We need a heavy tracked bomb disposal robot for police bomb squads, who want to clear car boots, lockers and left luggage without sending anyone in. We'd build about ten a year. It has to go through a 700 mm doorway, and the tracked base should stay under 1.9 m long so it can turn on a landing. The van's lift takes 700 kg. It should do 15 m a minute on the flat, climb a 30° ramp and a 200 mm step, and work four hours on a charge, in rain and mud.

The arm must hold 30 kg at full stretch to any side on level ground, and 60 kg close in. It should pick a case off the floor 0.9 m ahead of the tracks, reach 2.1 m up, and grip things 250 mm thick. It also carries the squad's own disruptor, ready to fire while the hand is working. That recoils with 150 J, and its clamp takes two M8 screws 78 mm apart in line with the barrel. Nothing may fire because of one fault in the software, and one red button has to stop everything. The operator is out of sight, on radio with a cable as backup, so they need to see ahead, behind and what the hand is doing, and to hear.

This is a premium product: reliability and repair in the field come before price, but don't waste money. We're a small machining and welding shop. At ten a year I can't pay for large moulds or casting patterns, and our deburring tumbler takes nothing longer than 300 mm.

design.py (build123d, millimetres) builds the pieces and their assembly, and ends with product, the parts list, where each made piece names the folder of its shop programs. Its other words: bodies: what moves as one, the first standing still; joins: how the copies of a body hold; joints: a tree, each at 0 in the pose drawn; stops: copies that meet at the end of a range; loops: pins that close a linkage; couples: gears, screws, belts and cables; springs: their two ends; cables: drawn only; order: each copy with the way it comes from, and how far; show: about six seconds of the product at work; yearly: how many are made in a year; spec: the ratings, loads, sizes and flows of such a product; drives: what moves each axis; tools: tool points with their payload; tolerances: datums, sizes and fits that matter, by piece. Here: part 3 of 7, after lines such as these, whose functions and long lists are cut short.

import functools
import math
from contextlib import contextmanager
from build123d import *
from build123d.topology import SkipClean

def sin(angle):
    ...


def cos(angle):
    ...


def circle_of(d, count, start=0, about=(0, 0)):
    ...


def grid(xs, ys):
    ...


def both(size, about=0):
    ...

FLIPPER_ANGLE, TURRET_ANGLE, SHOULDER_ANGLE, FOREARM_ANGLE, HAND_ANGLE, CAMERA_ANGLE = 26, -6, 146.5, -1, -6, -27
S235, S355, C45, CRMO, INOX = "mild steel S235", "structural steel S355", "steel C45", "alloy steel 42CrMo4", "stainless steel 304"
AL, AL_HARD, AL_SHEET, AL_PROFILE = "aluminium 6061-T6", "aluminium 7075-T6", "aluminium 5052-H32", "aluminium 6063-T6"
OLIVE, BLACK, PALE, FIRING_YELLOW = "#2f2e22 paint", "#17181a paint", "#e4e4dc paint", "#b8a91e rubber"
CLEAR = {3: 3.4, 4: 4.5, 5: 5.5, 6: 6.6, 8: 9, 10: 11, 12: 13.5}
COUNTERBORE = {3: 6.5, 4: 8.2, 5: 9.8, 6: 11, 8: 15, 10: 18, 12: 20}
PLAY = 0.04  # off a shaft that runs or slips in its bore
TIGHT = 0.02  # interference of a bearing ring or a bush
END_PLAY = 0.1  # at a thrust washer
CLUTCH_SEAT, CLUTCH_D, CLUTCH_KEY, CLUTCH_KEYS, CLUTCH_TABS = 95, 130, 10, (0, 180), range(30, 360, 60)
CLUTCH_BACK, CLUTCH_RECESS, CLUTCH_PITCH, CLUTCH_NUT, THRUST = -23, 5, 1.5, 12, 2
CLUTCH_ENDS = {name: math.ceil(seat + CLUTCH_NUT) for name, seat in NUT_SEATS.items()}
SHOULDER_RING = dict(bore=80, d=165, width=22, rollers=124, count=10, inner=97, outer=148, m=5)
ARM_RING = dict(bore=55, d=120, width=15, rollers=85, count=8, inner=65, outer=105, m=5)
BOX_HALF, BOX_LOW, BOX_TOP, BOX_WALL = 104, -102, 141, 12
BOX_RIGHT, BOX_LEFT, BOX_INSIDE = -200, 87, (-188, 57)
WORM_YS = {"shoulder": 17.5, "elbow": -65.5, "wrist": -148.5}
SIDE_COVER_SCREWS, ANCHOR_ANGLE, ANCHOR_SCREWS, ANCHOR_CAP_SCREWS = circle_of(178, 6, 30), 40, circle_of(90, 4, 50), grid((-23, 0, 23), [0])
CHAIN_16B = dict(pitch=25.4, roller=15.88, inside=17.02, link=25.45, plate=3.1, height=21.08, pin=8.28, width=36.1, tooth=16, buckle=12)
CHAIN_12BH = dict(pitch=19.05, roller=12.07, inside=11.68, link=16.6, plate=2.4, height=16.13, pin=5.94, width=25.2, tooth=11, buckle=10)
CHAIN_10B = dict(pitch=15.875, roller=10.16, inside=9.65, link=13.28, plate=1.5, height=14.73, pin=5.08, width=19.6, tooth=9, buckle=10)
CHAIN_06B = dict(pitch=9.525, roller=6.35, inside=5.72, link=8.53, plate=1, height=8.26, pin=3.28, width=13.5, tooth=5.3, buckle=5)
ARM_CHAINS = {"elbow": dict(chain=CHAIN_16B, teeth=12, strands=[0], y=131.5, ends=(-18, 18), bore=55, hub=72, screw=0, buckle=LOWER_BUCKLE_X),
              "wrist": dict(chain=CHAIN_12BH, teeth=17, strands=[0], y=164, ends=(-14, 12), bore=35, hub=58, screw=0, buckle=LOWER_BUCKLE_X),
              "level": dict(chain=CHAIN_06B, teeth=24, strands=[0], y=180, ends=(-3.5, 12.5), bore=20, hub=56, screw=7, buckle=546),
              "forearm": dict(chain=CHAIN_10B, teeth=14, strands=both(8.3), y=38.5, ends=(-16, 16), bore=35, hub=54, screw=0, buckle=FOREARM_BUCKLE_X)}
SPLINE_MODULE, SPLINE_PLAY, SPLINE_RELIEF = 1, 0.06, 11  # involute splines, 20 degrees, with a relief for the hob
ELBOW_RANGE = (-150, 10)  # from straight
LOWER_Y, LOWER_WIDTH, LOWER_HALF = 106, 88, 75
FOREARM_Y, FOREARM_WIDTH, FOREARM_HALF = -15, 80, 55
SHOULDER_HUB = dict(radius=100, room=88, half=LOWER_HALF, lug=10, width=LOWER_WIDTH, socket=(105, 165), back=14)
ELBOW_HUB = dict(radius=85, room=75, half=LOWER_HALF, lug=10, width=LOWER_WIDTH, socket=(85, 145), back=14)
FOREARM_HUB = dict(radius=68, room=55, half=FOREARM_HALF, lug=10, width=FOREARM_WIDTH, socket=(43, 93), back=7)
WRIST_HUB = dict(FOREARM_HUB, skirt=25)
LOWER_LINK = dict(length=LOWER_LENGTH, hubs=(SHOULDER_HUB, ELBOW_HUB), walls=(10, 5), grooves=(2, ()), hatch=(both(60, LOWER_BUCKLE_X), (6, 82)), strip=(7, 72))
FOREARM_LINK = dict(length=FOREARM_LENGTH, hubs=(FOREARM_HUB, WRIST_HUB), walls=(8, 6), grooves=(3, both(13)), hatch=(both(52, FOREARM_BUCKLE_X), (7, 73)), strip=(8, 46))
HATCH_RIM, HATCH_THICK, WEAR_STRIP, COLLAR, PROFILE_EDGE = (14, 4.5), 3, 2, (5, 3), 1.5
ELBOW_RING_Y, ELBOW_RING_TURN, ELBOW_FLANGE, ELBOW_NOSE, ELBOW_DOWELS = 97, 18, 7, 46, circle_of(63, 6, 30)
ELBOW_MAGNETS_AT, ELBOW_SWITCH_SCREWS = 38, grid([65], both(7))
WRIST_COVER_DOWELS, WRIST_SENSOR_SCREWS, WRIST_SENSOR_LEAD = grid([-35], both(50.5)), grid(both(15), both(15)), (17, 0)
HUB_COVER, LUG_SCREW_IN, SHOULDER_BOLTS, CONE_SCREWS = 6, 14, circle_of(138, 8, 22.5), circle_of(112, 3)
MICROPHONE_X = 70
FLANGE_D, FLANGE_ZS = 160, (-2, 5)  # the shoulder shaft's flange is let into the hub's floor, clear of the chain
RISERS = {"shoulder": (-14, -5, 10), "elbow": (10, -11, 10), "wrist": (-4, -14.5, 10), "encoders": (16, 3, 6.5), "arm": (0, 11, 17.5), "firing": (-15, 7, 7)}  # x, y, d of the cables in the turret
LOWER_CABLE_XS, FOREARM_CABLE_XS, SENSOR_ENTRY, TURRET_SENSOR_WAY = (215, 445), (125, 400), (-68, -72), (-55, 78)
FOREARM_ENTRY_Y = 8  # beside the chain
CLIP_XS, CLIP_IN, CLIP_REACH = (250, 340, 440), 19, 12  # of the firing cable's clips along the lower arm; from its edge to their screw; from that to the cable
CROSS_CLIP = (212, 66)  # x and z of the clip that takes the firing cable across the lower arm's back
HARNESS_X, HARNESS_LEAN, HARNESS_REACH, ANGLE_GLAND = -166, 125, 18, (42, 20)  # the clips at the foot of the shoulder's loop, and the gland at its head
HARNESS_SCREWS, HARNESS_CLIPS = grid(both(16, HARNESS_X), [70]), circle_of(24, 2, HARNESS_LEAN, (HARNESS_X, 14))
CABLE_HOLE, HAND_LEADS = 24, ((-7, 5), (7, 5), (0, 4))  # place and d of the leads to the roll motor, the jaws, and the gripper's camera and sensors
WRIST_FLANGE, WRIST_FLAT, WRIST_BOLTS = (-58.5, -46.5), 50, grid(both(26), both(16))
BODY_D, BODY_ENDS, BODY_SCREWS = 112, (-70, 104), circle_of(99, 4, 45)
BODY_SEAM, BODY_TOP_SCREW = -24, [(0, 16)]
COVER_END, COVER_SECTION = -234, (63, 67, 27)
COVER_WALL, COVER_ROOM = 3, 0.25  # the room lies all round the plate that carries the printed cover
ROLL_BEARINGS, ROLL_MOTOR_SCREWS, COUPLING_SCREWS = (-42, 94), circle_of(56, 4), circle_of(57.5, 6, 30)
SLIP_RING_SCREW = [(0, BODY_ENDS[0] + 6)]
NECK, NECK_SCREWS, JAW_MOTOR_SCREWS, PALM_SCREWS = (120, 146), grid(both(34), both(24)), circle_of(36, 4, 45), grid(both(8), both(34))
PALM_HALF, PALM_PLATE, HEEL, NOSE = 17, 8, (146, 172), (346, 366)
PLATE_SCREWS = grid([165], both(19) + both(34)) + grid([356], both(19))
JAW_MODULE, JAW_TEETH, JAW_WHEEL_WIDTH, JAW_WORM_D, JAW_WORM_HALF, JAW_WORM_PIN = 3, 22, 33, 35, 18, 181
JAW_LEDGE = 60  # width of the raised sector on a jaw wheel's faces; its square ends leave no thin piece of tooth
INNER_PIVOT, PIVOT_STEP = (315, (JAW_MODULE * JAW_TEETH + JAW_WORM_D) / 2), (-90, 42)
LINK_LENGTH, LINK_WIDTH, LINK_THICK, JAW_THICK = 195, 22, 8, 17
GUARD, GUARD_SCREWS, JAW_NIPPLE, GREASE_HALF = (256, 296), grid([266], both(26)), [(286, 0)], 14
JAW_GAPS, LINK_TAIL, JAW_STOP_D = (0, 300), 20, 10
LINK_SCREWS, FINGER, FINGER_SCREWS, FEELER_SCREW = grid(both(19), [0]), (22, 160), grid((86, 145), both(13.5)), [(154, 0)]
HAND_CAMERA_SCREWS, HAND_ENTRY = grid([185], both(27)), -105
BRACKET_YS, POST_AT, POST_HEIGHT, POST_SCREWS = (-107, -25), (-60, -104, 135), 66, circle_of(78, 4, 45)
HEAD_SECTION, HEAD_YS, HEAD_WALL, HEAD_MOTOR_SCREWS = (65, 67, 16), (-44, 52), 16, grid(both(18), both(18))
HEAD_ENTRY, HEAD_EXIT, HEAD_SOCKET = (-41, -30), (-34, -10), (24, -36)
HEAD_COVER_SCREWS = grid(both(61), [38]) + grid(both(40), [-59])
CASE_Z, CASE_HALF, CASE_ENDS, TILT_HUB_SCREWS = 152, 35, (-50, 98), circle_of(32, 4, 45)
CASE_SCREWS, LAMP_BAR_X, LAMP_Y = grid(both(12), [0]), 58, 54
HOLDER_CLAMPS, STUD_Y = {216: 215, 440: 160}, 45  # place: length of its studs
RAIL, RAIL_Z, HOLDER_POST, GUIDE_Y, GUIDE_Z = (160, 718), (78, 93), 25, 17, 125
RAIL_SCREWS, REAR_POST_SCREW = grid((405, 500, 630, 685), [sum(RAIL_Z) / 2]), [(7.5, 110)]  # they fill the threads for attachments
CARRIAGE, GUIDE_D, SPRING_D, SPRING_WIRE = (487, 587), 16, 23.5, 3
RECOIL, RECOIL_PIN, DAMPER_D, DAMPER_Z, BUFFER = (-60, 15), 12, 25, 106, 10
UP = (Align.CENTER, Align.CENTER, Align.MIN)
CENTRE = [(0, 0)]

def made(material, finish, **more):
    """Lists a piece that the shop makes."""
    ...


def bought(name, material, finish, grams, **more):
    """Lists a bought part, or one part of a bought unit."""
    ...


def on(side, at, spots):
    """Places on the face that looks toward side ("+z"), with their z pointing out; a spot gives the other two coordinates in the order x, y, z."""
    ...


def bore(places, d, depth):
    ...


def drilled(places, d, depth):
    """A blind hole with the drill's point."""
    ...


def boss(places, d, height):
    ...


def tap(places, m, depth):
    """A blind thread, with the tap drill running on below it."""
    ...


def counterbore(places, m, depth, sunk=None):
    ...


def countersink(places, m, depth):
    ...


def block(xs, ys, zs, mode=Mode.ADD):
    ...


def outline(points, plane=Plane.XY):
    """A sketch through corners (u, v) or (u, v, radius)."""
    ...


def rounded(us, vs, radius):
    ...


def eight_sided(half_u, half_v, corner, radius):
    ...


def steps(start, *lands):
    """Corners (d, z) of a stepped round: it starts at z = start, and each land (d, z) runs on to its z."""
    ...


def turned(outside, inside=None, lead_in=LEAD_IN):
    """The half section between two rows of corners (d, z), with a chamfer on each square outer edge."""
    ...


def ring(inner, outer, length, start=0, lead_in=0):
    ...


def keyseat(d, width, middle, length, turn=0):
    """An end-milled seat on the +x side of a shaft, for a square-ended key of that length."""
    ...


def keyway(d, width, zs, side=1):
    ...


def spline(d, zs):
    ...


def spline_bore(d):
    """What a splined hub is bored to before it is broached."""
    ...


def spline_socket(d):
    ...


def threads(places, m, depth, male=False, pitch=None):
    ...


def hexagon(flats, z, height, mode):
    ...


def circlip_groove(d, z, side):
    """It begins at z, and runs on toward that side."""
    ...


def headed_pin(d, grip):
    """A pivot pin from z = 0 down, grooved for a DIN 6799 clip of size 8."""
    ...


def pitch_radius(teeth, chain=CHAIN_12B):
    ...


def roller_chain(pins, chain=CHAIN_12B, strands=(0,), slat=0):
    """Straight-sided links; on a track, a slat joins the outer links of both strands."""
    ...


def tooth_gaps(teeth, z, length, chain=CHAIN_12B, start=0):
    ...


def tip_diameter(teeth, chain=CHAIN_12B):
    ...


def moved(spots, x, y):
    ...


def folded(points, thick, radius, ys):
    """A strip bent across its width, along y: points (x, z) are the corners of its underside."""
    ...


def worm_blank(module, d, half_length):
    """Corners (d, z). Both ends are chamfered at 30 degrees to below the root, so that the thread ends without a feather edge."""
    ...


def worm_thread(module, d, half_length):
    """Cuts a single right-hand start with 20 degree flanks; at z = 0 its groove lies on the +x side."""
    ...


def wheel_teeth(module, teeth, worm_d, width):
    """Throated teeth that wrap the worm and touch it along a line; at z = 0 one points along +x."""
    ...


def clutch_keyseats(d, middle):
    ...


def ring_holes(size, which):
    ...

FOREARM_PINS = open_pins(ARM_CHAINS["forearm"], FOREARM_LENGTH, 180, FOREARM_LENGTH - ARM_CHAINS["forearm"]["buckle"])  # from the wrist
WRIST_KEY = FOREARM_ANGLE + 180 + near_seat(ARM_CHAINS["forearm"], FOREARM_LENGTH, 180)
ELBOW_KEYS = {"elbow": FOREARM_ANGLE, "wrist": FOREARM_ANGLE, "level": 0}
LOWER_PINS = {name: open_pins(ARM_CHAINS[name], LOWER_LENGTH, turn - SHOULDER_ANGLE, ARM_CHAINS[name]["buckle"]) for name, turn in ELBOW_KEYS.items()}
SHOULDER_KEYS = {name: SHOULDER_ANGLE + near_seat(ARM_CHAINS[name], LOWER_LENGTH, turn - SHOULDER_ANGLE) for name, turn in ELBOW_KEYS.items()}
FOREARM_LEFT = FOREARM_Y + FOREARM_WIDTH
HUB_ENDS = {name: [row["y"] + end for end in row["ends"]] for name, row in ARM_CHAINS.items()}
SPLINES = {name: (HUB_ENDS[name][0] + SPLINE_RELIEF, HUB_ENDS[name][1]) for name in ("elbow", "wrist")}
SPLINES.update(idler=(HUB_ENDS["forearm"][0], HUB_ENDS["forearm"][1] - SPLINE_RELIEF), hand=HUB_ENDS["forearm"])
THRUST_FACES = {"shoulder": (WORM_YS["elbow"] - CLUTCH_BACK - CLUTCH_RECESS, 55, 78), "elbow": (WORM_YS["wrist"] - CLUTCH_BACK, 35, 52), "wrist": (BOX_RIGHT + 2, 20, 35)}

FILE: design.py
SHAFT_ENDS = {**{name: (THRUST_FACES[name][0] + THRUST + END_PLAY, end) for name, end in zip(WORM_YS, (LOWER_Y + FLANGE_ZS[1], HUB_ENDS["elbow"][1], HUB_ENDS["wrist"][1]))},
              "forearm": (HUB_ENDS["forearm"][1] + 0.5, HUB_ENDS["elbow"][1]), "idler": (HUB_ENDS["forearm"][0], HUB_ENDS["wrist"][1])}


def relief_d(d):
    return d - 4.7 * SPLINE_MODULE


def splined_end(d, name):
    """Lands of a shaft: its journal, the hob's relief, and the blank of the spline."""
    start, end = SPLINES[name]
    return (d - PLAY, start - SPLINE_RELIEF), (relief_d(d), start), (d - PLAY, end)


def bush_seats(ends, seat, passage, length):
    return steps(ends[0], (seat, ends[0] + length), (passage, ends[1] - length), (seat, ends[1]))


def drive_tube(name, *bores):
    d, ends = ARM_CHAINS[name]["bore"], SHAFT_ENDS[name]
    with BuildPart() as shaft:
        revolve(turned(steps(ends[0], *splined_end(d, name)), bush_seats(ends, *bores)), Axis.Z)
        clutch_keyseats(d, WORM_YS[name] - CLUTCH_KEY)
        circlip_groove(d, WORM_YS[name] - CLUTCH_ENDS[name], -1)
        spline(d, SPLINES[name])
    return shaft.part


@made(CRMO, "steel")
def make_shoulder_shaft():
    start, end = SHAFT_ENDS["shoulder"]
    with BuildPart() as shaft:
        revolve(turned(steps(start, (75 - 2 * PLAY, WORM_YS["shoulder"] - CLUTCH_BACK), (80 - PLAY, LOWER_Y + FLANGE_ZS[0]), (FLANGE_D, end)),
                       steps(start, (60, start + 30), (57, end - 30), (60, end))), Axis.Z)
        clutch_keyseats(75, WORM_YS["shoulder"] - CLUTCH_KEY)
        circlip_groove(75, WORM_YS["shoulder"] - CLUTCH_ENDS["shoulder"], -1)
        countersink(on("+z", end, ring_holes(SHOULDER_RING, "inner")), 5, 7)
        countersink(on("+z", end, SHOULDER_BOLTS), 8, 7)
    return shaft.part


@made(CRMO, "steel")
def make_elbow_drive_shaft():
    return drive_tube("elbow", 39, 37, 30)


@made(CRMO, "steel")
def make_wrist_drive_shaft():
    return drive_tube("wrist", 23, 21, 20)


@made(CRMO, "steel")
def make_wrist_idler_shaft():
    start, end = SPLINES["idler"]
    with BuildPart() as shaft:
        revolve(turned(steps(start, (35 - PLAY, end), (relief_d(35), end + SPLINE_RELIEF), *splined_end(35, "wrist")), bush_seats(SHAFT_ENDS["idler"], 23, 21, 20)), Axis.Z)
        for name in ("idler", "wrist"):
            spline(35, SPLINES[name])
    return shaft.part


def level_rod(start, end, seat, turn, key_length=20):
    with BuildPart() as rod:
        revolve(turned(steps(start, (20 - PLAY, end))), Axis.Z)
        keyseat(20, 6, seat, key_length, turn)
        keyseat(20, 6, sum(HUB_ENDS["level"]) / 2, 16)
        tap(on("-z", start, CENTRE), 6, 14)
    return rod.part


@made(CRMO, "steel")
def make_anchor_rod():
    return level_rod(BOX_RIGHT - 20, HUB_ENDS["level"][1], BOX_RIGHT - 9, SHOULDER_KEYS["level"] - ANCHOR_ANGLE)


@made(CRMO, "steel")
def make_camera_shaft():
    return level_rod(BRACKET_YS[0], LOWER_Y + LOWER_WIDTH + 10, sum(BRACKET_YS) / 2, ELBOW_KEYS["level"], 40)


ELBOW_FACE = ELBOW_RING_Y - SHOULDER_RING["width"]
ELBOW_MAGNETS = on("+z", ELBOW_RING_Y + ELBOW_FLANGE, [(-ELBOW_MAGNETS_AT * cos(end), -ELBOW_MAGNETS_AT * sin(end)) for end in ELBOW_RANGE])


@made(CRMO, "steel")
def make_elbow_shaft():
    """Its flange is screwed to the bearing's inner ring, and six dowels pass its torque to the forearm's hub."""
    start, end = SHAFT_ENDS["forearm"]
    flange = ELBOW_RING_Y + ELBOW_FLANGE
    with BuildPart() as shaft:
        revolve(turned(steps(start, (ELBOW_NOSE - PLAY, ELBOW_FACE), (SHOULDER_RING["bore"] - PLAY, ELBOW_RING_Y), (112, flange), (66, HUB_ENDS["elbow"][0]), *splined_end(55, "elbow")[1:]),
                       steps(start, (39, end))), Axis.Z)
        spline(55, SPLINES["elbow"])
        countersink(on("+z", flange, ring_holes(SHOULDER_RING, "inner")), 5, ELBOW_FLANGE)
        drilled(on("-z", ELBOW_FACE, ELBOW_DOWELS), 8 - TIGHT, 12)
        drilled(ELBOW_MAGNETS, 5.1, 2)
    return shaft.part


def arm_sprocket(chain, teeth, strands, ends, hub, screw, **row):
    d = row["bore"]
    rims = [land for z in strands for land in ((hub, z - chain["tooth"] / 2), (tip_diameter(teeth, chain), z + chain["tooth"] / 2))]
    with BuildPart() as sprocket:
        revolve(turned(steps(ends[0], *rims, (hub, ends[1])), steps(ends[0], (spline_bore(d) if d > 20 else d, ends[1]))), Axis.Z)
        tooth_gaps(teeth, ends[0], ends[1] - ends[0], chain)
        if d > 20:
            extrude(Pos(0, 0, ends[0]) * spline_socket(d), ends[1] - ends[0], dir=(0, 0, 1), mode=Mode.SUBTRACT)
        else:
            keyway(d, 6, ends)
        bore(on("+x", pitch_radius(teeth, chain), [(0, screw)]), 5, pitch_radius(teeth, chain))
    return sprocket.part


@made(CRMO, "steel")
def make_elbow_sprocket():
    return arm_sprocket(**ARM_CHAINS["elbow"])


@made(C45, "steel")
def make_wrist_sprocket():
    return arm_sprocket(**ARM_CHAINS["wrist"])


@made(AL_HARD, "aluminium")
def make_level_sprocket():
    return arm_sprocket(**ARM_CHAINS["level"])


@made(C45, "steel")
def make_forearm_sprocket():
    return arm_sprocket(**ARM_CHAINS["forearm"])


def chain_entry(size, breaks, pins, grams):
    return bought(f"roller chain {size}, breaking load {breaks} kN, {len(pins) - 1} pitches, closed by a turnbuckle with lock nuts", "steel", "grey steel", grams)


# Pull with 30 kg at full reach, and when the clutch slips: elbow chain 6.9 and 24.5 kN, lower arm chain 4.1 and 11.6 kN, forearm chain 5.9 and 16.8 kN
@chain_entry("16B-1", 60, LOWER_PINS["elbow"], 4100)
def make_elbow_chain():
    return roller_chain(LOWER_PINS["elbow"], CHAIN_16B)


@chain_entry("12B-1 heavy series", 40, LOWER_PINS["wrist"], 2250)
def make_lower_arm_chain():
    return roller_chain(LOWER_PINS["wrist"], CHAIN_12BH)


@chain_entry("06B-1", 8.9, LOWER_PINS["level"], 600)
def make_level_chain():
    return roller_chain(LOWER_PINS["level"], CHAIN_06B)


@chain_entry("10B-2", 44.5, FOREARM_PINS, 2500)
def make_forearm_chain():
    return roller_chain(FOREARM_PINS, CHAIN_10B, ARM_CHAINS["forearm"]["strands"])


# ---- Links: x runs from a hub into its profile, z from the hub's floor to its cover ----


def hub_outline(radius, half, end):
    with BuildSketch() as shape:
        Circle(radius)
        Rectangle(end, 2 * half, align=(Align.MIN, Align.CENTER))
        if radius > half:
            fillet(shape.vertices().filter_by(lambda v: 1 < v.X < end - 1), 20)
    return shape.sketch


def cover_screws(hub):
    rim = (hub["radius"] + hub["room"]) / 2
    return [(rim * cos(a), rim * sin(a)) for a in (100, 150, 210, 260)] + grid([sum(hub["socket"]) / 2], both(hub["half"] + hub["lug"] / 2))


def lug_screws(hub):
    spots = grid((hub["socket"][0] + LUG_SCREW_IN, hub["socket"][1] - LUG_SCREW_IN), (LUG_SCREW_IN, hub["width"] - LUG_SCREW_IN))
    return on("+y", hub["half"] + hub["lug"], spots) + on("-y", -hub["half"] - hub["lug"], spots)


def lug_dowels(hub):
    """They take the chains' pull and the link's moment off the screws' friction."""
    return [place for side in "+-" for place in on(side + "y", int(side + "1") * (hub["half"] + hub["lug"]), [(sum(hub["socket"]) / 2, hub["width"] / 2)])]


def hub_drain(hub):
    """Where the hub is lowest when its link is raised."""
    return on("-x", -hub["radius"], [(0, 7)])


def hub_shell(hub):
    (stop, mouth), half = hub["socket"], hub["half"]
    extrude(Pos(0, 0, -hub["back"]) * hub_outline(hub["radius"], half + hub["lug"], mouth), hub["back"] + hub["width"])
    extrude(hub_outline(hub["room"], half, mouth + 5), hub["width"], mode=Mode.SUBTRACT)
    extrude(outline([(mouth - 3, -half), (mouth, -half - 1), (mouth, half + 1), (mouth - 3, half)]), hub["width"], mode=Mode.SUBTRACT)  # lead-in
    block((stop - 6, stop), both(8), (0, 4))  # the profile butts on this sill
    tap(on("+z", hub["width"], cover_screws(hub)), 5, 12)
    bore(lug_screws(hub), CLEAR[8], hub["lug"])
    bore(lug_dowels(hub), 10 - TIGHT, hub["lug"])


@made(AL, BLACK)
def make_shoulder_hub():
    with BuildPart() as hub:
        hub_shell(SHOULDER_HUB)
        boss(on("-z", -SHOULDER_HUB["back"], CENTRE), 114, 3)  # bears on the inner ring
        Hole(SHOULDER_RING["bore"] / 2)
        bore([Pos()], FLANGE_D + 1, -FLANGE_ZS[0])
        bore(hub_drain(SHOULDER_HUB), 10, 14)
        bore(on("+z", 0, ring_holes(SHOULDER_RING, "inner")), CLEAR[5], 17)
        bore(on("+z", 0, SHOULDER_BOLTS), 8, 14)
    return hub.part


ELBOW_RING_SCREWS = [Rot(0, 0, ELBOW_RING_TURN) * place for place in on("-z", ELBOW_RING_Y - LOWER_Y, ring_holes(SHOULDER_RING, "outer"))]


@made(AL, BLACK)
def make_elbow_hub():
    """Its round skirt covers the bearing."""
    skirt = ELBOW_FACE + 3 - LOWER_Y
    with BuildPart() as hub:
        hub_shell(ELBOW_HUB)
        boss([Pos(0, 0, skirt)], 2 * ELBOW_HUB["radius"], -skirt - ELBOW_HUB["back"])
        for d, y in ((SHOULDER_RING["d"] + 0.05, ELBOW_RING_Y), (134, ELBOW_RING_Y + 1), (116, LOWER_Y)):
            bore(on("-z", skirt, CENTRE), d, y - LOWER_Y - skirt)
        drilled(ELBOW_RING_SCREWS, 5, 11)
        tap(on("+z", 0, ELBOW_SWITCH_SCREWS), 3, 6)
        bore(on("+y", ELBOW_HUB["radius"], [(MICROPHONE_X, LUG_SCREW_IN)]), 8, 10)
    return hub.part


@made(AL, BLACK)
def make_forearm_hub():
    floor = ELBOW_FACE - FOREARM_LEFT
    with BuildPart() as hub:
        hub_shell(FOREARM_HUB)
        boss(on("-z", -FOREARM_HUB["back"], CENTRE), 114, floor - FOREARM_HUB["back"])  # bears on the inner ring
        Hole(ELBOW_NOSE / 2)
        bore(hub_drain(FOREARM_HUB), 10, 15)
        countersink(on("+z", 0, ring_holes(SHOULDER_RING, "inner")), 5, floor)
        bore(on("+z", 0, ELBOW_DOWELS), 8 - TIGHT, floor)
    return hub.part


@made(AL, BLACK)
def make_wrist_hub():
    """Only the round skirt over the bearing comes near the hand; outside it the hand's leads have 23 of room."""
    with BuildPart() as hub:
        hub_shell(WRIST_HUB)
        boss([Pos(0, 0, -WRIST_HUB["skirt"])], 2 * WRIST_HUB["radius"], WRIST_HUB["skirt"] - WRIST_HUB["back"])
        bore(on("-z", -WRIST_HUB["skirt"], CENTRE), ARM_RING["d"] + 3, 12)
        boss(on("-z", -13, CENTRE), 78, 2)  # bears on the inner ring
        boss(on("-z", -15, CENTRE), ARM_RING["bore"] - PLAY, 4)  # and centres it
        Hole(20)
        bore(on("+z", 0, ring_holes(ARM_RING, "inner")), CLEAR[5], 15)
        drilled(on("+z", FOREARM_WIDTH, WRIST_COVER_DOWELS), 5 - TIGHT, 10)
    return hub.part


@bought("Hall end-of-travel switch with outputs for a north and a south pole, 5 V", "PBT-GF30", "blue plastic", 8)
def make_elbow_end_switch():
    with BuildPart() as switch:
        block((ELBOW_MAGNETS_AT - 3, 70), both(11), (0, 5))
        bore(on("+z", 5, ELBOW_SWITCH_SCREWS), CLEAR[3], 5)
    return switch.part


@made(AL_SHEET, BLACK)
def make_sensor_seat():
    with BuildPart() as seat:
        Cylinder(40, 5, align=UP)
        Hole(10)
        bore(on("+z", 5, WRIST_SENSOR_SCREWS), CLEAR[3], 5)
        bore(on("+z", 5, [WRIST_SENSOR_LEAD]), CLEAR[6], 5)
    return seat.part


@bought("Hall angle sensor with two end-of-travel outputs, 5 V, IP67, flange 40 x 40", "aluminium", "aluminium", 30)
def make_wrist_sensor():
    with BuildPart() as sensor:
        extrude(outline(rounded(both(20), both(20), 4)), 6)
        boss(on("-z", 0, CENTRE), 19.6, 4)
        boss(on("-z", 0, [WRIST_SENSOR_LEAD]), 6.2, 11)  # the lead's moulded sleeve
        bore(on("+z", 6, WRIST_SENSOR_SCREWS), CLEAR[3], 6)
    return sensor.part


def hub_cover(hub, cone, bushed, sensor=False):
    with BuildPart() as cover:
        extrude(hub_outline(hub["radius"], hub["half"] + hub["lug"], hub["socket"][1]), HUB_COVER)
        bore(on("+z", HUB_COVER, cover_screws(hub)), CLEAR[5], HUB_COVER)
        if cone:
            countersink(on("-z", 0, CONE_SCREWS), 5, HUB_COVER)
        if bushed:
            Hole(11.5)
        if sensor:
            bore(on("+z", HUB_COVER, WRIST_SENSOR_SCREWS), 3, HUB_COVER)
            bore(on("+z", HUB_COVER, [WRIST_SENSOR_LEAD]), CLEAR[6], HUB_COVER)
            bore(on("+z", HUB_COVER, WRIST_COVER_DOWELS), 5 - TIGHT, HUB_COVER)
    return cover.part


@made(AL_SHEET, BLACK)
def make_shoulder_cover():
    return hub_cover(SHOULDER_HUB, True, False)


@made(AL_SHEET, BLACK)
def make_elbow_cover():
    return hub_cover(ELBOW_HUB, True, True)


@made(AL_SHEET, BLACK)
def make_forearm_cover():
    return hub_cover(FOREARM_HUB, False, True)


@made(AL_SHEET, BLACK)
def make_wrist_cover():
    return hub_cover(WRIST_HUB, False, True, True)


@made(AL, BLACK)
def make_joint_cone():
    with BuildPart() as cone:
        revolve(turned([(148, 0), (148, 8), (62, 50)], [(98, 0), (98, 24), (50, 45), (0, 45), (0, 50)]), Axis.Z)
        tap(on("-z", 0, CONE_SCREWS), 5, 12)
    return cone.part


def profile_section(link, less=0):
    """Outline and hollow of a link, as (y, z), with three grooves along each wide side; the outline is smaller all round by less."""
    half, width = link["hubs"][0]["half"] - PLAY, link["hubs"][0]["width"]
    (depth, along_top), high, wide = link["grooves"], half - less, width / 2 - less
    groove = lambda at: [(at - 4.5, 0), (at - 2.5, depth), (at + 2.5, depth), (at + 4.5, 0)]
    side = [(u, deep - wide) for at in (-0.55 * half, 0, 0.55 * half) for u, deep in groove(round(at))]
    narrow = lambda ats: [(high - PROFILE_EDGE, -wide), (high, PROFILE_EDGE - wide), *[(high - deep, u) for at in ats for u, deep in groove(at)], (high, wide - PROFILE_EDGE), (high - PROFILE_EDGE, wide)]
    hollow = [p[:2] for p in eight_sided(half - link["walls"][0], width / 2 - link["walls"][1], 2, 0)]
    return moved(side + narrow(along_top) + [(-u, -v) for u, v in side + narrow(())], 0, width / 2), moved(hollow, 0, width / 2)


def profile_ends(link):
    near, far = link["hubs"]
    return near["socket"][0], link["length"] - far["socket"][0]


def far_end(length, width, turned_over):
    return Pos(length, 0, width) * Rot(0, 180, 0) if turned_over else Pos(length, 0, 0) * Rot(0, 0, 180)


LOWER_ENTRY, LOWER_EXIT = on("+z", LOWER_WIDTH, [(LOWER_CABLE_XS[0], 0)]), on("-z", 0, [(LOWER_CABLE_XS[1], 0)])
FOREARM_ENTRY, FOREARM_EXIT = on("+y", FOREARM_HALF, [(FOREARM_CABLE_XS[0], FOREARM_LEFT - FOREARM_ENTRY_Y)]), on("+z", FOREARM_WIDTH, [(FOREARM_CABLE_XS[1], 0)])
LOWER_CLIPS = on("-z", 0, grid(CLIP_XS[:2], [LOWER_HALF - CLIP_IN])) + [on("+z", LOWER_WIDTH, [(CLIP_XS[2], LOWER_HALF - CLIP_IN)])[0] * Rot(0, 0, 180),
                                                                         on("-y", PLAY - LOWER_HALF, [CROSS_CLIP])[0] * Rot(0, 0, -90)]


def hatch_screws(link):
    (start, end), (low, high) = link["hatch"]
    return grid((start - HATCH_RIM[0] / 2, end + HATCH_RIM[0] / 2), (low + 10, high - 10))

def link_profile(link, turned_over, holes, clips=()):
    """holes: the places and the diameter of each cable's hole."""
    (near, far), (start, end) = link["hubs"], profile_ends(link)
    both_ends = lambda places: places(near) + [far_end(link["length"], far["width"], turned_over) * place for place in places(far)]
    with BuildPart() as profile:
        for points, mode in zip(profile_section(link), (Mode.ADD, Mode.SUBTRACT)):
            extrude(outline(points, Plane.YZ.offset(start)), end - start, mode=mode)
        bore(both_ends(lug_screws), 8, 21)
        bore(both_ends(lug_dowels), 10 - TIGHT, 21)
        extrude(outline(rounded(*link["hatch"], 6), Plane.XZ.offset(near["half"])), -link["walls"][0] - 2, mode=Mode.SUBTRACT)
        bore(on("-y", -near["half"], hatch_screws(link)), 4, 11)
        for places, d in holes:
            bore(places, d, 11)
        if clips:
            bore(clips, 5, 11)
    return profile.part


@made(AL_PROFILE, BLACK)
def make_lower_arm_profile():
    return link_profile(LOWER_LINK, False, [(LOWER_ENTRY, 25), (LOWER_EXIT, CABLE_HOLE)], LOWER_CLIPS)  # M25 x 1.5


@made(AL_PROFILE, BLACK)
def make_forearm_profile():
    return link_profile(FOREARM_LINK, True, [(FOREARM_ENTRY, 20), (FOREARM_EXIT, CABLE_HOLE)])  # M20 x 1.5


def hatch_plate(link, gasket=False):
    """A hatch, or the closed-cell EPDM under it, which it squeezes from 3 to 2."""
    with BuildPart() as plate:
        extrude(outline(rounded(*[(start - rim, end + rim) for (start, end), rim in zip(link["hatch"], HATCH_RIM)], 4)), HATCH_THICK)
        bore(on("+z", HATCH_THICK, hatch_screws(link)), CLEAR[4], HATCH_THICK)
        if gasket:
            extrude(outline(rounded(*link["hatch"], 6)), HATCH_THICK, mode=Mode.SUBTRACT)
    return plate.part


@made(AL_SHEET, BLACK)
def make_lower_arm_hatch():
    return hatch_plate(LOWER_LINK)


@made(AL_SHEET, BLACK)
def make_forearm_hatch():
    return hatch_plate(FOREARM_LINK)


@made("foam", "black rubber")
def make_lower_arm_gasket():
    return hatch_plate(LOWER_LINK, True)


@made("foam", "black rubber")
def make_forearm_gasket():
    return hatch_plate(FOREARM_LINK, True)


def link_collar(link):
    """It grips the profile, fills its grooves, and is glued to the mouth of a hub."""
    (rim, thick), hub = COLLAR, link["hubs"][0]
    with BuildPart() as collar:
        extrude(outline(rounded(both(hub["half"] + rim), (-rim, hub["width"] + rim), 3)), thick)
        extrude(outline(profile_section(link, 0.3)[0]), thick, mode=Mode.SUBTRACT)
    return collar.part


@made("rubber EPDM", "black rubber")
def make_lower_arm_collar():
    return link_collar(LOWER_LINK)


@made("rubber EPDM", "black rubber")
def make_forearm_collar():
    return link_collar(FOREARM_LINK)


@made("rubber EPDM", "black rubber")
def make_lead_plug():
    """Each hole grips and seals one of the hand's leads."""
    with BuildPart() as stopper:
        Cylinder(CABLE_HOLE / 2 + 0.2, 5, align=UP)
        for across_by, d in HAND_LEADS:
            bore([Pos(across_by, 0, 5)], d - 0.4, 5)
    return stopper.part


@functools.cache
def make_wear_strip(width, length):
    with BuildPart() as strip:
        extrude(outline([(0, 0), (length, 0), (length, 0.5), (length - 6, WEAR_STRIP), (6, WEAR_STRIP), (0, 0.5)], Plane.XZ), width / 2, both=True)
    return strip.part


def loop_clip(d, reach):
    """The screw is the origin; the cable runs along x."""
    with BuildPart() as clip:
        block(both(6), (-reach, 6), (0, 2))
        boss(on("+x", -6, [(-reach, d / 2 + 2.5)]), d + 4, 12)
        bore(on("+x", 6, [(-reach, d / 2 + 2.5)]), d, 12)
        bore([Pos(0, 0, 2)], CLEAR[5], 2)
    return clip.part


@bought("cable clip 7 mm, band 12 wide, lined steel, M5", "steel", "zinc steel", 5)
def make_cable_clip():
    return loop_clip(RISERS["firing"][2], CLIP_REACH)


@bought("cable clip 17.5 mm, band 12 wide, lined steel, M5", "steel", "zinc steel", 10)
def make_harness_clip():
    return loop_clip(RISERS["arm"][2], HARNESS_REACH)


HARNESS_BRACKET = dict(points=[(62, 0), (86, 0), (86, 140)], thick=4, radius=4, ys=both(28))


@made(S235, BLACK)
def make_harness_bracket():
    """Its x is the turret's y, and its y points back."""
    with BuildPart() as bracket:
        folded(**HARNESS_BRACKET)
        bore(on("+z", 4, [(y, HARNESS_X - x) for x, y in HARNESS_SCREWS]), CLEAR[5], 4)
        bore(on("+x", HARNESS_BRACKET["points"][1][0], [(HARNESS_X - x, z - BOX_LOW) for x, z in HARNESS_CLIPS]), 5, 4)
    return bracket.part


@bought("swivel elbow cable gland M25 x 1.5, with strain relief, IP68", "PA6", "black plastic", 45, threads=threads([Pos()], 25, 8, True, 1.5))
def make_angle_gland():
    """The cable leaves along x."""
    reach, height = ANGLE_GLAND
    with BuildPart() as gland:
        revolve(turned(steps(-8, (25, 0), (32, height + 12)) + [(24, height + 17)], lead_in=0), Axis.Z)
        hexagon(33, 0, 4, Mode.ADD)
        boss(on("+x", 0, [(0, height)]), 29, reach)
        bore(on("-z", -8, CENTRE), 20, height + 18)
        bore(on("+x", reach, [(0, height)]), RISERS["arm"][2], reach)
        bore(on("+x", reach - 14, [(0, height - 1)]), 23, reach - 14)
    return gland.part


@bought("all-round microphone, 12 V, IP65, M8 stud", "aluminium", BLACK, 110, threads=threads([Pos()], 8, 9, True))
def make_microphone():
    with BuildPart() as microphone:
        revolve(turned(steps(-9, (8, 0), (16, 30), (44, 74)) + [(36, 80)]), Axis.Z)
        bore(on("+z", 80, circle_of(20, 6) + CENTRE), 4, 3)
    return microphone.part


# ---- Hand: round pieces have z along the roll axis and y toward the forearm ----

ROLL_Y = WRIST_FLANGE[0] - WRIST_FLAT


@made(CRMO, "blackened steel")
def make_wrist_shaft():
    """z is the turret's y."""
    clocked = lambda places: [Rot(0, 0, WRIST_KEY - HAND_ANGLE) * place for place in places]
    with BuildPart() as shaft:
        revolve(turned(steps(WRIST_FLANGE[0] - 2.5, (29.7, WRIST_FLANGE[0]), (ARM_RING["d"], WRIST_FLANGE[1]), *splined_end(35, "hand"), (20 - PLAY, FOREARM_LEFT + HUB_COVER))), Axis.Z)
        spline(35, SPLINES["hand"])
        drilled([Pos(0, 0, FOREARM_LEFT + HUB_COVER)], 8.1, 3)  # for the sensor's magnet
        bore(clocked(on("+z", WRIST_FLANGE[1], ring_holes(ARM_RING, "outer"))), 5, 12)
        countersink(clocked(on("+z", WRIST_FLANGE[1], WRIST_BOLTS)), 8, 12)
    return shaft.part


@made(AL, BLACK)
def make_wrist_shim():
    """Its rim centres the bearing's outer ring on the shaft's flange."""
    with BuildPart() as shim:
        revolve(turned(steps(-6, (ARM_RING["d"] + 12, 5.5)), steps(-6, (ARM_RING["d"] + PLAY, 0), (92, 1.5), (ARM_RING["d"] + PLAY, 5.5))), Axis.Z)
        bore(on("+z", 1.5, ring_holes(ARM_RING, "outer")), CLEAR[5], 1.5)
    return shim.part


@made(AL, BLACK)
def make_wrist_body():
    with BuildPart() as body:
        revolve(turned(steps(BODY_ENDS[0], (BODY_D, BODY_ENDS[1])), steps(BODY_ENDS[0], (85 - TIGHT, ROLL_BEARINGS[0] + 10), (74, ROLL_BEARINGS[1]), (85 - TIGHT, BODY_ENDS[1]))), Axis.Z)  # seats of two 6813 bearings
        revolve(turned(steps(BODY_SEAM - 1, (BODY_D + 1, BODY_SEAM + 1)), steps(BODY_SEAM - 1, (BODY_D - 1.2, BODY_SEAM + 1)), 0), Axis.Z, mode=Mode.SUBTRACT)
        tap(on("-x", -BODY_D / 2, BODY_TOP_SCREW), 6, 10)
        block(both(40), (WRIST_FLAT, BODY_D), BODY_ENDS, Mode.SUBTRACT)
        bore(on("+y", WRIST_FLAT, CENTRE), 30, 3)
        bore(on("+y", WRIST_FLAT, [spot[::-1] for spot in WRIST_BOLTS]), 8, 22)
        bore(on("+y", WRIST_FLAT, SLIP_RING_SCREW), 4, 10)
        tap(on("-z", BODY_ENDS[0], BODY_SCREWS), 6, 13)
    return body.part


@made(AL_HARD, "aluminium")
def make_roll_spindle():
    with BuildPart() as spindle:
        revolve(turned(steps(ROLL_BEARINGS[0], (65 + TIGHT / 2, BODY_ENDS[1]), (71, BODY_ENDS[1] + 2), (104, NECK[0])), steps(ROLL_BEARINGS[0], (50, -20), (57, NECK[0]))), Axis.Z)
        tap(on("-z", ROLL_BEARINGS[0], COUPLING_SCREWS), 4, 10)
        bore(on("+z", NECK[0], NECK_SCREWS), 6, 14)
    return spindle.part


@made(C45, "steel")
def make_roll_coupling():
    face = ROLL_BEARINGS[0]
    with BuildPart() as coupling:
        revolve(turned(steps(face - 26, (40, face - 8), (71, face)), steps(face - 26, (16, face))), Axis.Z)
        keyway(16, 5, (face - 26, face))
        bore(on("+z", face, COUPLING_SCREWS), CLEAR[4], 8)
        bore(on("+z", face, [(-23.5, 0)]), 6.5, 8)  # way of the cables from the slip ring
    return coupling.part


SLIP_RING = "through-bore pancake slip ring, 14 ways, 10 A, with a video pair, 40 x 85 x 8"


@bought(SLIP_RING, "aluminium", "aluminium", 70)
def make_slip_ring_stator():
    return ring(62.4, 84.9, 8, BODY_ENDS[0] + 2)


@bought(SLIP_RING, "PBT-GF30", "green plastic", 40)
def make_slip_ring_rotor():
    return ring(40.1, 62, 8, BODY_ENDS[0] + 2)


HAND_COVER_SCREWS = [place for side, at in (("+x", COVER_SECTION[1]), ("-x", -COVER_SECTION[1]), ("-y", -COVER_SECTION[0])) for place in on(side, at, [(0, BODY_ENDS[0] - 6)])]


def hand_cover_section(inset, z):
    return outline(eight_sided(COVER_SECTION[1] - inset, COVER_SECTION[0] - inset, COVER_SECTION[2] - 0.6 * inset, 6 - inset), Plane.XY.offset(z))


@made(AL_SHEET, "aluminium")
def make_roll_motor_plate():
    with BuildPart() as plate:
        extrude(hand_cover_section(COVER_WALL + COVER_ROOM, BODY_ENDS[0] - 12), 12)
        Hole(20)
        countersink(on("+z", BODY_ENDS[0], ROLL_MOTOR_SCREWS), 5, 12)
        bore(on("+z", BODY_ENDS[0], BODY_SCREWS), CLEAR[6], 12)
        bore(on("+z", BODY_ENDS[0], [(-39, -14)]), 11, 12)  # way of the slip ring's cables
        tap([place * Pos(0, 0, -COVER_WALL - COVER_ROOM) for place in HAND_COVER_SCREWS], 6, 11)
    return plate.part


@made("PA12", BLACK)
def make_hand_cover():
    with BuildPart() as cover:
        extrude(hand_cover_section(0, COVER_END), BODY_ENDS[0] - COVER_END)
        extrude(hand_cover_section(COVER_WALL, COVER_END + COVER_WALL), BODY_ENDS[0] - COVER_END, mode=Mode.SUBTRACT)
        bore(HAND_COVER_SCREWS, CLEAR[6], 4)
        bore(on("+y", COVER_SECTION[0], [(0, HAND_ENTRY)]), CABLE_HOLE, 4)  # cable entry
    return cover.part


ROLL_MOTOR = "planetary gear motor 24 V 60 W, 600:1, 5 rpm, 60 N m, with spring brake and encoder"
JAW_MOTOR = "planetary gear motor 24 V 90 W, 190:1, 16 rpm, 30 N m, with encoder"


def round_gearmotor(d, length, pilot, spots, m, shaft):
    with BuildPart() as motor:
        revolve(turned(steps(-length, (d - 10, 22 - length), (d - 4, -length / 2), (d, 0), (pilot - 0.1, 3))), Axis.Z)
        bore(on("+z", 0, spots), m, 10)
        bore([Pos(0, 0, 3)], shaft + 0.1, 23.1)
    return motor.part


@bought(ROLL_MOTOR, "steel", "aluminium", 1900, threads=threads(on("+z", 0, ROLL_MOTOR_SCREWS), 5, 10))
def make_roll_motor():
    return round_gearmotor(72, 136, 40, ROLL_MOTOR_SCREWS, 5, 20)


@bought(ROLL_MOTOR, "steel", "steel", 90)
def make_roll_motor_shaft():
    with BuildPart() as shaft:
        revolve(turned(steps(-20, (20 - PLAY, 14), (16 - PLAY, 43))), Axis.Z)
        keyseat(16, 5, 28, 20)
    return shaft.part


@bought(JAW_MOTOR, "steel", "aluminium", 1150, threads=threads(on("+z", 0, JAW_MOTOR_SCREWS), 4, 10))
def make_jaw_motor():
    return round_gearmotor(48, 150, 26, JAW_MOTOR_SCREWS, 4, 12)


@bought(JAW_MOTOR, "steel", "steel", 60)
def make_jaw_motor_shaft():
    reach = JAW_WORM_PIN - NECK[1] + 6
    with BuildPart() as shaft:
        revolve(turned(steps(-20, (12 - PLAY, reach + 7))), Axis.Z)
        bore(on("+x", 6, [(0, reach)]), 5, 12)
    return shaft.part


@made(AL, BLACK)
def make_gripper_neck():
    with BuildPart() as neck:
        revolve(turned(steps(NECK[0], (100, NECK[1])), steps(NECK[0], (49, NECK[1] - 6), (26, NECK[1]))), Axis.Z)
        counterbore(on("+z", NECK[1], NECK_SCREWS), 6, 26)
        counterbore(on("-z", NECK[0], PALM_SCREWS), 6, 26)
        countersink(on("+z", NECK[1], JAW_MOTOR_SCREWS), 4, 6)
        bore(on("+z", NECK[1], [(-28.5, 0)]), 5.5, 26)  # way of the camera's cable
    return neck.part


def palm_holes(xs, d, spots):
    bore(on("+x", xs[1], CENTRE), d, xs[1] - xs[0])
    bore(on("+z", PALM_HALF, [spot for spot in spots if xs[0] < spot[0] < xs[1]]), 6, 2 * PALM_HALF)


def wheel_shroud(half):
    """A wall between the palm's plates that hugs the tips of both jaw wheels; half: the corners on its left side."""
    extrude(outline(half + [(p[0], -p[1], *p[2:]) for p in half[::-1]]), PALM_HALF, both=True)
    bore(on("+z", PALM_HALF, grid(INNER_PIVOT[:1], both(INNER_PIVOT[1]))), JAW_MODULE * (JAW_TEETH + 3) + 1, 2 * PALM_HALF)


@made(AL_HARD, BLACK)
def make_palm_heel():
    with BuildPart() as heel:
        block(HEEL, both(41), both(PALM_HALF))
        palm_holes(HEEL, 23, PLATE_SCREWS)
        tap(on("-x", HEEL[0], [spot[::-1] for spot in PALM_SCREWS]), 6, 12)
    return heel.part


@made(AL_HARD, BLACK)
def make_palm_nose():
    with BuildPart() as nose:
        wheel_shroud([(NOSE[0], 18.5, 3), (NOSE[0] - 7, 18.5), (NOSE[0] - 7, 36), (NOSE[1], 26)])
        palm_holes(NOSE, 23, PLATE_SCREWS)
    return nose.part


@made(AL, BLACK)
def make_worm_guard():
    """With the nose and the plates it shuts the mesh in, and holds its grease."""
    back, front = GUARD
    with BuildPart() as guard:
        wheel_shroud([(back, 36), (back + 14, 50), (front, 50), (front, GREASE_HALF), (front - 16, GREASE_HALF, 6)])
        palm_holes(GUARD, 25.5, GUARD_SCREWS)
    return guard.part


JAW_RANGE = [round(math.degrees(math.asin((gap / 2 + 24.5 - INNER_PIVOT[1]) / LINK_LENGTH)), 1) for gap in JAW_GAPS]
JAW_STOP = Vector(*INNER_PIVOT) + Vector(*PIVOT_STEP) + Vector(1 - LINK_TAIL, -(LINK_WIDTH + JAW_STOP_D) / 2).rotate(Axis.Z, JAW_RANGE[1])  # the guiding links' tails meet it


@made(AL, BLACK)
def make_palm_plate():
    x, y = INNER_PIVOT
    half = [(HEEL[0], 42), (208, 107, 12), (243, 107, 12), (333, 63, 12), (NOSE[1], 26)]
    with BuildPart() as plate:
        extrude(outline(half + [(p[0], -p[1], *p[2:]) for p in half[::-1]]), PALM_PLATE)
        bore(on("+z", PALM_PLATE, grid([x], both(y)) + grid([x + PIVOT_STEP[0]], both(y + PIVOT_STEP[1]))), 12, PALM_PLATE)
        countersink(on("+z", PALM_PLATE, PLATE_SCREWS + GUARD_SCREWS), 6, PALM_PLATE)
        bore(on("+z", PALM_PLATE, JAW_NIPPLE), 6, PALM_PLATE)
        bore(on("+z", PALM_PLATE, HAND_CAMERA_SCREWS), 4, PALM_PLATE)
        bore(on("+z", PALM_PLATE, grid([JAW_STOP.X], both(JAW_STOP.Y))), JAW_STOP_D - TIGHT, PALM_PLATE)
        extrude(outline(rounded(both(22, x), both(GREASE_HALF), 6)), 4, mode=Mode.SUBTRACT)  # room for the worm
    return plate.part


@bought("flanged composite bush 20 x 23 x 16.5", "steel-backed bronze and PTFE", "bronze", 16)
def make_flanged_bush():
    with BuildPart() as sleeve:
        revolve(turned(steps(-15, (23 + 2 * TIGHT, 0), (30, 1.5)), steps(-15, (20, 1.5)), 0.3), Axis.Z)
    return sleeve.part


@made(CRMO, "steel")
def make_jaw_worm():
    """z = 0 lies between the two wheels."""
    heel, nose = HEEL[1] + 1.55 - INNER_PIVOT[0], NOSE[0] - 1.55 - INNER_PIVOT[0]
    with BuildPart() as worm:
        revolve(Rot(0, 0, 45) * turned(worm_blank(JAW_MODULE, JAW_WORM_D, JAW_WORM_HALF)), Axis.Z)
        worm_thread(JAW_MODULE, JAW_WORM_D, JAW_WORM_HALF)
        revolve(turned(steps(heel - 20, (20 - PLAY, heel), (25, nose), (20 - PLAY, nose + 18))), Axis.Z)
        bore(on("-z", heel - 20, CENTRE), 12, 38)
        bore(on("+x", 14, [(0, JAW_WORM_PIN - INNER_PIVOT[0])]), 5 - TIGHT, 28)
    return worm.part


JAW_WHEEL_CLOCK = 90 / JAW_TEETH  # a quarter tooth lets like wheels mesh on both sides of a single start
JAW_SECTOR = [Vector(u, v).rotate(Axis.Z, JAW_WHEEL_CLOCK) for u, v, _ in rounded(both(JAW_LEDGE / 2), (-INNER_PIVOT[1], -LINK_WIDTH / 2 - 0.2), 0)]


@made("ductile iron", "grey steel")
def make_jaw_wheel():
    """EN-GJS-600-3, which yields at 370 MPa; the drive's peak on one wheel alone gives 250. The teeth that work fill the palm, and the links lie in a step on each face."""
    with BuildPart() as wheel:
        wheel_teeth(JAW_MODULE, JAW_TEETH, JAW_WORM_D, JAW_WHEEL_WIDTH)
        for side in (1, -1):
            with BuildSketch(Plane.XY.offset(side * (JAW_THICK / 2 + 0.2))) as seat:
                Circle(JAW_MODULE * JAW_TEETH)
                Polygon(*JAW_SECTOR, align=None, mode=Mode.SUBTRACT)
            extrude(seat.sketch, side * PALM_HALF, mode=Mode.SUBTRACT)
        Hole(7)
        bore([Rot(0, 0, JAW_WHEEL_CLOCK) * place for place in on("+z", 9, LINK_SCREWS)], 8, 18)
    return wheel.part


def jaw_link(tail, spots):
    with BuildPart() as link:
        with BuildSketch():
            with Locations(((LINK_LENGTH - tail) / 2, 0)):
                SlotCenterToCenter(LINK_LENGTH + tail, LINK_WIDTH)
        extrude(amount=LINK_THICK)
        bore(on("+z", LINK_THICK, grid((0, LINK_LENGTH), [0])), 12, LINK_THICK)
        countersink(on("+z", LINK_THICK, spots), 8, LINK_THICK)
    return link.part


@made(CRMO, BLACK)
def make_driving_link():
    return jaw_link(LINK_SCREWS[1][0], LINK_SCREWS)


@made(AL_HARD, BLACK)
def make_guiding_link():
    return jaw_link(LINK_TAIL, [(LINK_LENGTH - 45, 0)])


@made(C45, "blackened steel")
def make_link_spacer():
    return ring(8, 18, JAW_THICK + 0.4, lead_in=0)


@made(CRMO, "zinc steel")
def make_palm_pin():
    return headed_pin(12, 2 * (PALM_HALF + PALM_PLATE) + 0.2)


@made(CRMO, "zinc steel")
def make_jaw_pin():
    return headed_pin(12, JAW_THICK + 2 * LINK_THICK + 0.6)


@made(AL_HARD, BLACK)
def make_jaw():
    """The origin is on the driving link's pin; -y faces the other jaw."""
    x, y = PIVOT_STEP
    with BuildPart() as jaw:
        extrude(outline([(-8, -16, 8), (FINGER[1], -16), (FINGER[1], -2), (125, -2), (x - 12, y + 17, 11), (x - 14, y - 8, 11)], Plane.XY.offset(-JAW_THICK / 2)), JAW_THICK)
        block(FINGER, (-16, -2), both(20))
        bore(on("+z", JAW_THICK / 2, [(0, 0), PIVOT_STEP]), 12, JAW_THICK)
        bore(on("+y", -2, FINGER_SCREWS), CLEAR[4], 14)
        bore(on("+y", -2, FEELER_SCREW), 3, 14)
        bore(on("+y", -2, [(FINGER[1] - 14, 0)]), CLEAR[4], 14)  # to push out a broken feeler
        bore(on("+x", FINGER[1], [(-9, 0)]), 3.1, 14)  # socket for a feeler
    return jaw.part


@made(INOX, "stainless steel")
def make_jaw_plate():
    with BuildPart() as plate:
        extrude(outline(rounded((FINGER[0] + 8, FINGER[1] + 2), both(20), 2)), 5)
        bore(on("+z", 5, FINGER_SCREWS), 4, 5)
    return plate.part


@bought("force sensing foil 120 x 36, 1000 N", "PET", "#c8902a plastic", 3)
def make_force_sensor():
    with BuildPart() as foil:
        block((FINGER[1] - 120, FINGER[1]), both(18), (0, 0.5))
    return foil.part


@made("rubber NBR", "black rubber")
def make_jaw_pad():
    with BuildPart() as pad:
        extrude(outline(rounded((FINGER[1] - 120, FINGER[1]), both(18), 2)), 3)
    return pad.part


@made("acetal (POM)", "white plastic")
def make_feeler():
    return ring(0, 3, 162)


@bought("colour gripper camera with LED ring, 12 V 3 W, IP67, on a foot", "aluminium and glass", BLACK, 190)
def make_gripper_camera():
    with BuildPart() as camera:
        block((176, 194), both(33), (0, 4))
        block((176, 194), both(9), (0, 16))
        boss(on("+x", 152, [(0, 34)]), 40, 52)
        boss(on("+x", 204, [(0, 34)]), 44, 10)
        bore(on("+x", 214, [(0, 34)]), 36, 4)
        boss(on("+x", 210, [(0, 34)]), 16, 2)
        bore(on("+z", 4, HAND_CAMERA_SCREWS), CLEAR[4], 4)
    return camera.part


# ---- Camera head ----

BRACKET_WIDTH = BRACKET_YS[1] - BRACKET_YS[0]


@made(AL, BLACK)
def make_camera_bracket():
    """Drawn in side view, with z toward the robot's right."""
    x, y, top = POST_AT
    with BuildPart() as bracket:
        extrude(outline([(46, -46, 45), (46, 62, 20), (x + 37, top - 20, 11), (x + 37, top), (x - 37, top), (x - 37, top - 20), (-46, 62, 20), (-46, -46, 45)]), BRACKET_WIDTH)
        block(both(37, x), (top - 20, top), (0, BRACKET_YS[1] - y + 35))  # the ledge carries the head clear of the forearm
        extrude(outline([(36, 34, 11), (36, 58, 11), (-47, 113, 11), (-83, 113, 11), (-36, 66, 11), (-36, 34, 11)]), 56, mode=Mode.SUBTRACT)  # lightening pocket
        Hole(10)
        keyway(20, 6, (0, BRACKET_WIDTH))
        bore(on("+x", 46, [(0, BRACKET_WIDTH / 2)]), 6, 40)
        tap(on("+y", top, moved(POST_SCREWS, x, BRACKET_YS[1] - y)), 5, 12)
    return bracket.part


@made("acetal (POM)", "black plastic")
def make_camera_cone():
    with BuildPart() as cone:
        revolve(turned([(90, 0), (90, 6), (52, 30)], steps(0, (CLEAR[6], 18), (COUNTERBORE[6], 30)), 0), Axis.Z)
    return cone.part


def head_spigot(lands, face, seat):
    """Ends in the seat of a 3904 bearing, and takes the gear motor's shaft and a set screw on its flat."""
    revolve(turned(steps(0, *lands, (23.5, face), (seat, face + 14))), Axis.Z)
    bore([Pos(0, 0, face + 14)], 8, 30)
    bore(on("+x", lands[-1][0] / 2, [(0, face - 8)]), 5, lands[-1][0] / 2)


@made(AL, BLACK)
def make_camera_post():
    with BuildPart() as post:
        head_spigot([(92, 8), (62, POST_HEIGHT - 3)], POST_HEIGHT, 20 - PLAY)
        bore(on("+z", 8, POST_SCREWS), CLEAR[5], 8)
    return post.part


@made(AL, BLACK)
def make_tilt_hub():
    with BuildPart() as hub:
        head_spigot([(44, 17)], 20, 20 + TIGHT / 2)
        tap([Rot(0, 0, CAMERA_ANGLE) * place for place in on("-z", 0, TILT_HUB_SCREWS)], 4, 9)
    return hub.part


HEAD_FACES = on("-z", -HEAD_SECTION[1], CENTRE) + on("+y", HEAD_YS[1], CENTRE)


@made(AL, BLACK)
def make_head_housing():
    across_x, up, corner = HEAD_SECTION
    room = [(across_x - 8, HEAD_WALL - up, 11), (across_x - 8, up - corner - 4, 11), (across_x - corner - 4, up - 8, 11)]
    with BuildPart() as housing:
        extrude(outline(eight_sided(*HEAD_SECTION, 14), Plane.XZ.offset(-HEAD_YS[1])), HEAD_YS[1] - HEAD_YS[0])
        extrude(outline(room + [(-u, v, r) for u, v, r in room[::-1]], Plane.XZ.offset(HEAD_WALL - HEAD_YS[1])), 100, mode=Mode.SUBTRACT)
        bore(HEAD_FACES, 37 - TIGHT, 13)  # seats of the 3904 bearings
        bore(HEAD_FACES, 32, HEAD_WALL)
        countersink([face * Pos(*spot) for face in HEAD_FACES for spot in HEAD_MOTOR_SCREWS], 4, HEAD_WALL)
        tap(on("-y", HEAD_YS[0], HEAD_COVER_SCREWS), 4, 10)
        bore(on("+y", HEAD_YS[1], [HEAD_ENTRY]), 13, HEAD_WALL)
        bore(on("+z", up, [HEAD_EXIT]), 7, 12)
        bore(on("-x", -across_x, [HEAD_SOCKET]), 8, 9)
    return housing.part


@bought("round accessory socket with its cap, 4 poles, IP67, M8 thread", "brass", "nickel", 20, threads=threads([Pos()], 8, 8, True))
def make_head_socket():
    with BuildPart() as socket:
        revolve(turned(steps(-8, (8, 0), (10, 8), (14, 24), (9, 32))), Axis.Z)
        hexagon(13, 0, 3, Mode.ADD)
    return socket.part


@made(AL_SHEET, BLACK)
def make_head_cover():
    with BuildPart() as cover:
        extrude(outline(eight_sided(*HEAD_SECTION, 14)), 4)
        bore(on("+z", 4, HEAD_COVER_SCREWS), CLEAR[4], 4)
    return cover.part


HEAD_MOTOR = "worm gear motor 24 V 10 W, 7 rpm, 3.5 N m, self-locking, with potentiometer"


@bought(HEAD_MOTOR, "zinc and steel", "zinc steel", 290, threads=threads(on("+z", 0, HEAD_MOTOR_SCREWS), 4, 10))
def make_head_motor():
    with BuildPart() as motor:
        extrude(outline(rounded(both(23), both(23), 3)), -25)
        boss(on("+x", 23, [(-9, -12.5)]), 24, 24)
        bore([Pos()], 8.1, 18.1)
        bore(on("+z", 0, HEAD_MOTOR_SCREWS), 4, 10)
    return motor.part


@bought(HEAD_MOTOR, "steel", "steel", 20)
def make_head_motor_shaft():
    with BuildPart() as shaft:
        revolve(turned(steps(-18, (8 - PLAY, 29))), Axis.Z)
        block((3, 5), both(5), (15, 30), Mode.SUBTRACT)
    return shaft.part


CASE_FLOOR = CASE_Z - CASE_HALF
TILT_ARM = dict(points=[(HEAD_YS[1] + 25, -20), (HEAD_YS[1] + 25, CASE_FLOOR), (-24, CASE_FLOOR)], thick=5, radius=8, ys=both(22))


@made(S355, BLACK)
def make_tilt_arm():
    """Its x is the head's y."""
    with BuildPart() as arm:
        folded(**TILT_ARM)
        bore(on("+x", HEAD_YS[1] + 25, TILT_HUB_SCREWS), CLEAR[4], 5)
        bore(on("+z", CASE_FLOOR, CASE_SCREWS), CLEAR[5], 5)
    return arm.part


CASE_CAP_SCREWS = on("+z", CASE_HALF, [(-5, 0)]) + on("-z", -CASE_HALF, [(-5, 0)])
CASE_CAPS = [Pos(CASE_ENDS[1], 0, 0), Pos(CASE_ENDS[0], 0, 0) * Rot(0, 0, 180)]
CAMERA_SCREWS = [(x, u) for x in (0, LAMP_BAR_X) for u, _ in CASE_SCREWS]


def case_section(inset, x):
    return outline(rounded(both(CASE_HALF - inset), both(CASE_HALF - inset), 14 - inset), Plane.YZ.offset(x))


@made(AL_PROFILE, PALE)
def make_camera_case():
    with BuildPart() as case:
        for inset, mode in ((0, Mode.ADD), (3, Mode.SUBTRACT)):
            extrude(case_section(inset, CASE_ENDS[0]), CASE_ENDS[1] - CASE_ENDS[0], mode=mode)
        bore(on("-z", -CASE_HALF, CAMERA_SCREWS), CLEAR[5], 3)
        bore([cap * place for cap in CASE_CAPS for place in CASE_CAP_SCREWS], CLEAR[3], 3)
    return case.part


def case_cap():
    extrude(case_section(0, 0), 7)
    extrude(case_section(3.1, -10), 10)
    tap([place * Pos(0, 0, -3.1) for place in CASE_CAP_SCREWS], 3, 5.5)


@made(AL, PALE)
def make_case_front():
    with BuildPart() as cap:
        case_cap()
        extrude(outline(rounded(both(20), both(20), 4), Plane.YZ.offset(-10)), 17, mode=Mode.SUBTRACT)
        extrude(outline(rounded(both(23.1), both(23.1), 6.1), Plane.YZ.offset(-10)), 14, mode=Mode.SUBTRACT)
    return cap.part


@made(AL, PALE)
def make_case_back():
    with BuildPart() as cap:
        case_cap()
        bore(on("+x", 7, [(0, -12)]), 12.5, 17)  # cable entry
    return cap.part


@bought("window glass 46 x 46 x 3", "glass", "clear", 16)
def make_camera_window():
    with BuildPart() as window:
        extrude(outline(rounded(both(23), both(23), 6), Plane.YZ.offset(1)), 3)
    return window.part


@bought("colour zoom block camera, 12 V 5 W", "steel and glass", "black plastic", 260, threads=threads(on("-z", 3 - CASE_HALF, CAMERA_SCREWS), 5, 10))
def make_zoom_camera():
    with BuildPart() as camera:
        block((-22, 70), both(20), (3 - CASE_HALF, 24))
        boss(on("+x", 70, CENTRE), 38, 24)
        bore(on("+x", 94, CENTRE), 30, 3)
        bore(on("-z", 3 - CASE_HALF, CAMERA_SCREWS), 5, 10)
    return camera.part


@made(AL_SHEET, PALE)
def make_lamp_bar():
    with BuildPart() as bar:
        extrude(outline(rounded(both(LAMP_Y + 11), both(14), 4)), 5)
        bore(on("+z", 5, CASE_SCREWS + grid(both(LAMP_Y), [0])), CLEAR[5], 5)
    return bar.part


@bought("halogen spot lamp 12 V 20 W, IP65, on a foot", "aluminium and glass", PALE, 95, threads=threads(on("-z", 0, CENTRE), 5, 9))
def make_lamp():
    with BuildPart() as lamp:
        boss(on("+x", -34, [(0, 21)]), 36, 72)
        fillet(lamp.edges().group_by(Axis.X)[0], 10)
        bore(on("+x", 38, [(0, 21)]), 30, 2)
        block(both(10), both(7), (0, 8))
        bore(on("-z", 0, CENTRE), 5, 9)
    return lamp.part


# ---- Disruptor holder ----

POST_XS = (RAIL[0] + HOLDER_POST / 2, RAIL[1] - HOLDER_POST / 2)
GUIDES = grid(both(GUIDE_Y), [GUIDE_Z])
RETURN_STOP = [(CARRIAGE[1] + RECOIL[1] + RECOIL_PIN / 2, 0)]
SPRING_LENGTHS = (CARRIAGE[0] - RAIL[0] - HOLDER_POST, RAIL[1] - HOLDER_POST - CARRIAGE[1])


@made(AL, BLACK, threads=threads(on("+z", RAIL_Z[0], grid([0], both(STUD_Y) + both(GUIDE_Y))), 8, RAIL_Z[0] - FOREARM_HALF))
def make_holder_foot():
    with BuildPart() as foot:
        extrude(outline(rounded(both(13), both(STUD_Y + 9), 4), Plane.XY.offset(FOREARM_HALF)), RAIL_Z[0] - FOREARM_HALF)
        bore(on("+z", RAIL_Z[0], grid([0], both(STUD_Y) + both(GUIDE_Y))), 8, 25)
    return foot.part


@made(AL, BLACK)
def make_holder_strap():
    with BuildPart() as strap:
        extrude(outline(rounded(both(13), both(STUD_Y + 9), 4)), 12)
        bore(on("+z", 12, grid([0], both(STUD_Y))), CLEAR[8], 12)
    return strap.part


@made(AL, BLACK)
def make_holder_rail():
    with BuildPart() as rail:
        block(RAIL, both(30), RAIL_Z)
        countersink(on("+z", RAIL_Z[1], grid(HOLDER_CLAMPS, both(GUIDE_Y))) + on("-z", RAIL_Z[0], grid(POST_XS, both(GUIDE_Y))), 8, 15)
        bore(on("+z", RAIL_Z[1], RETURN_STOP), RECOIL_PIN - TIGHT, 15)
        tap(on("-y", -30, RAIL_SCREWS), 5, 7)
    return rail.part
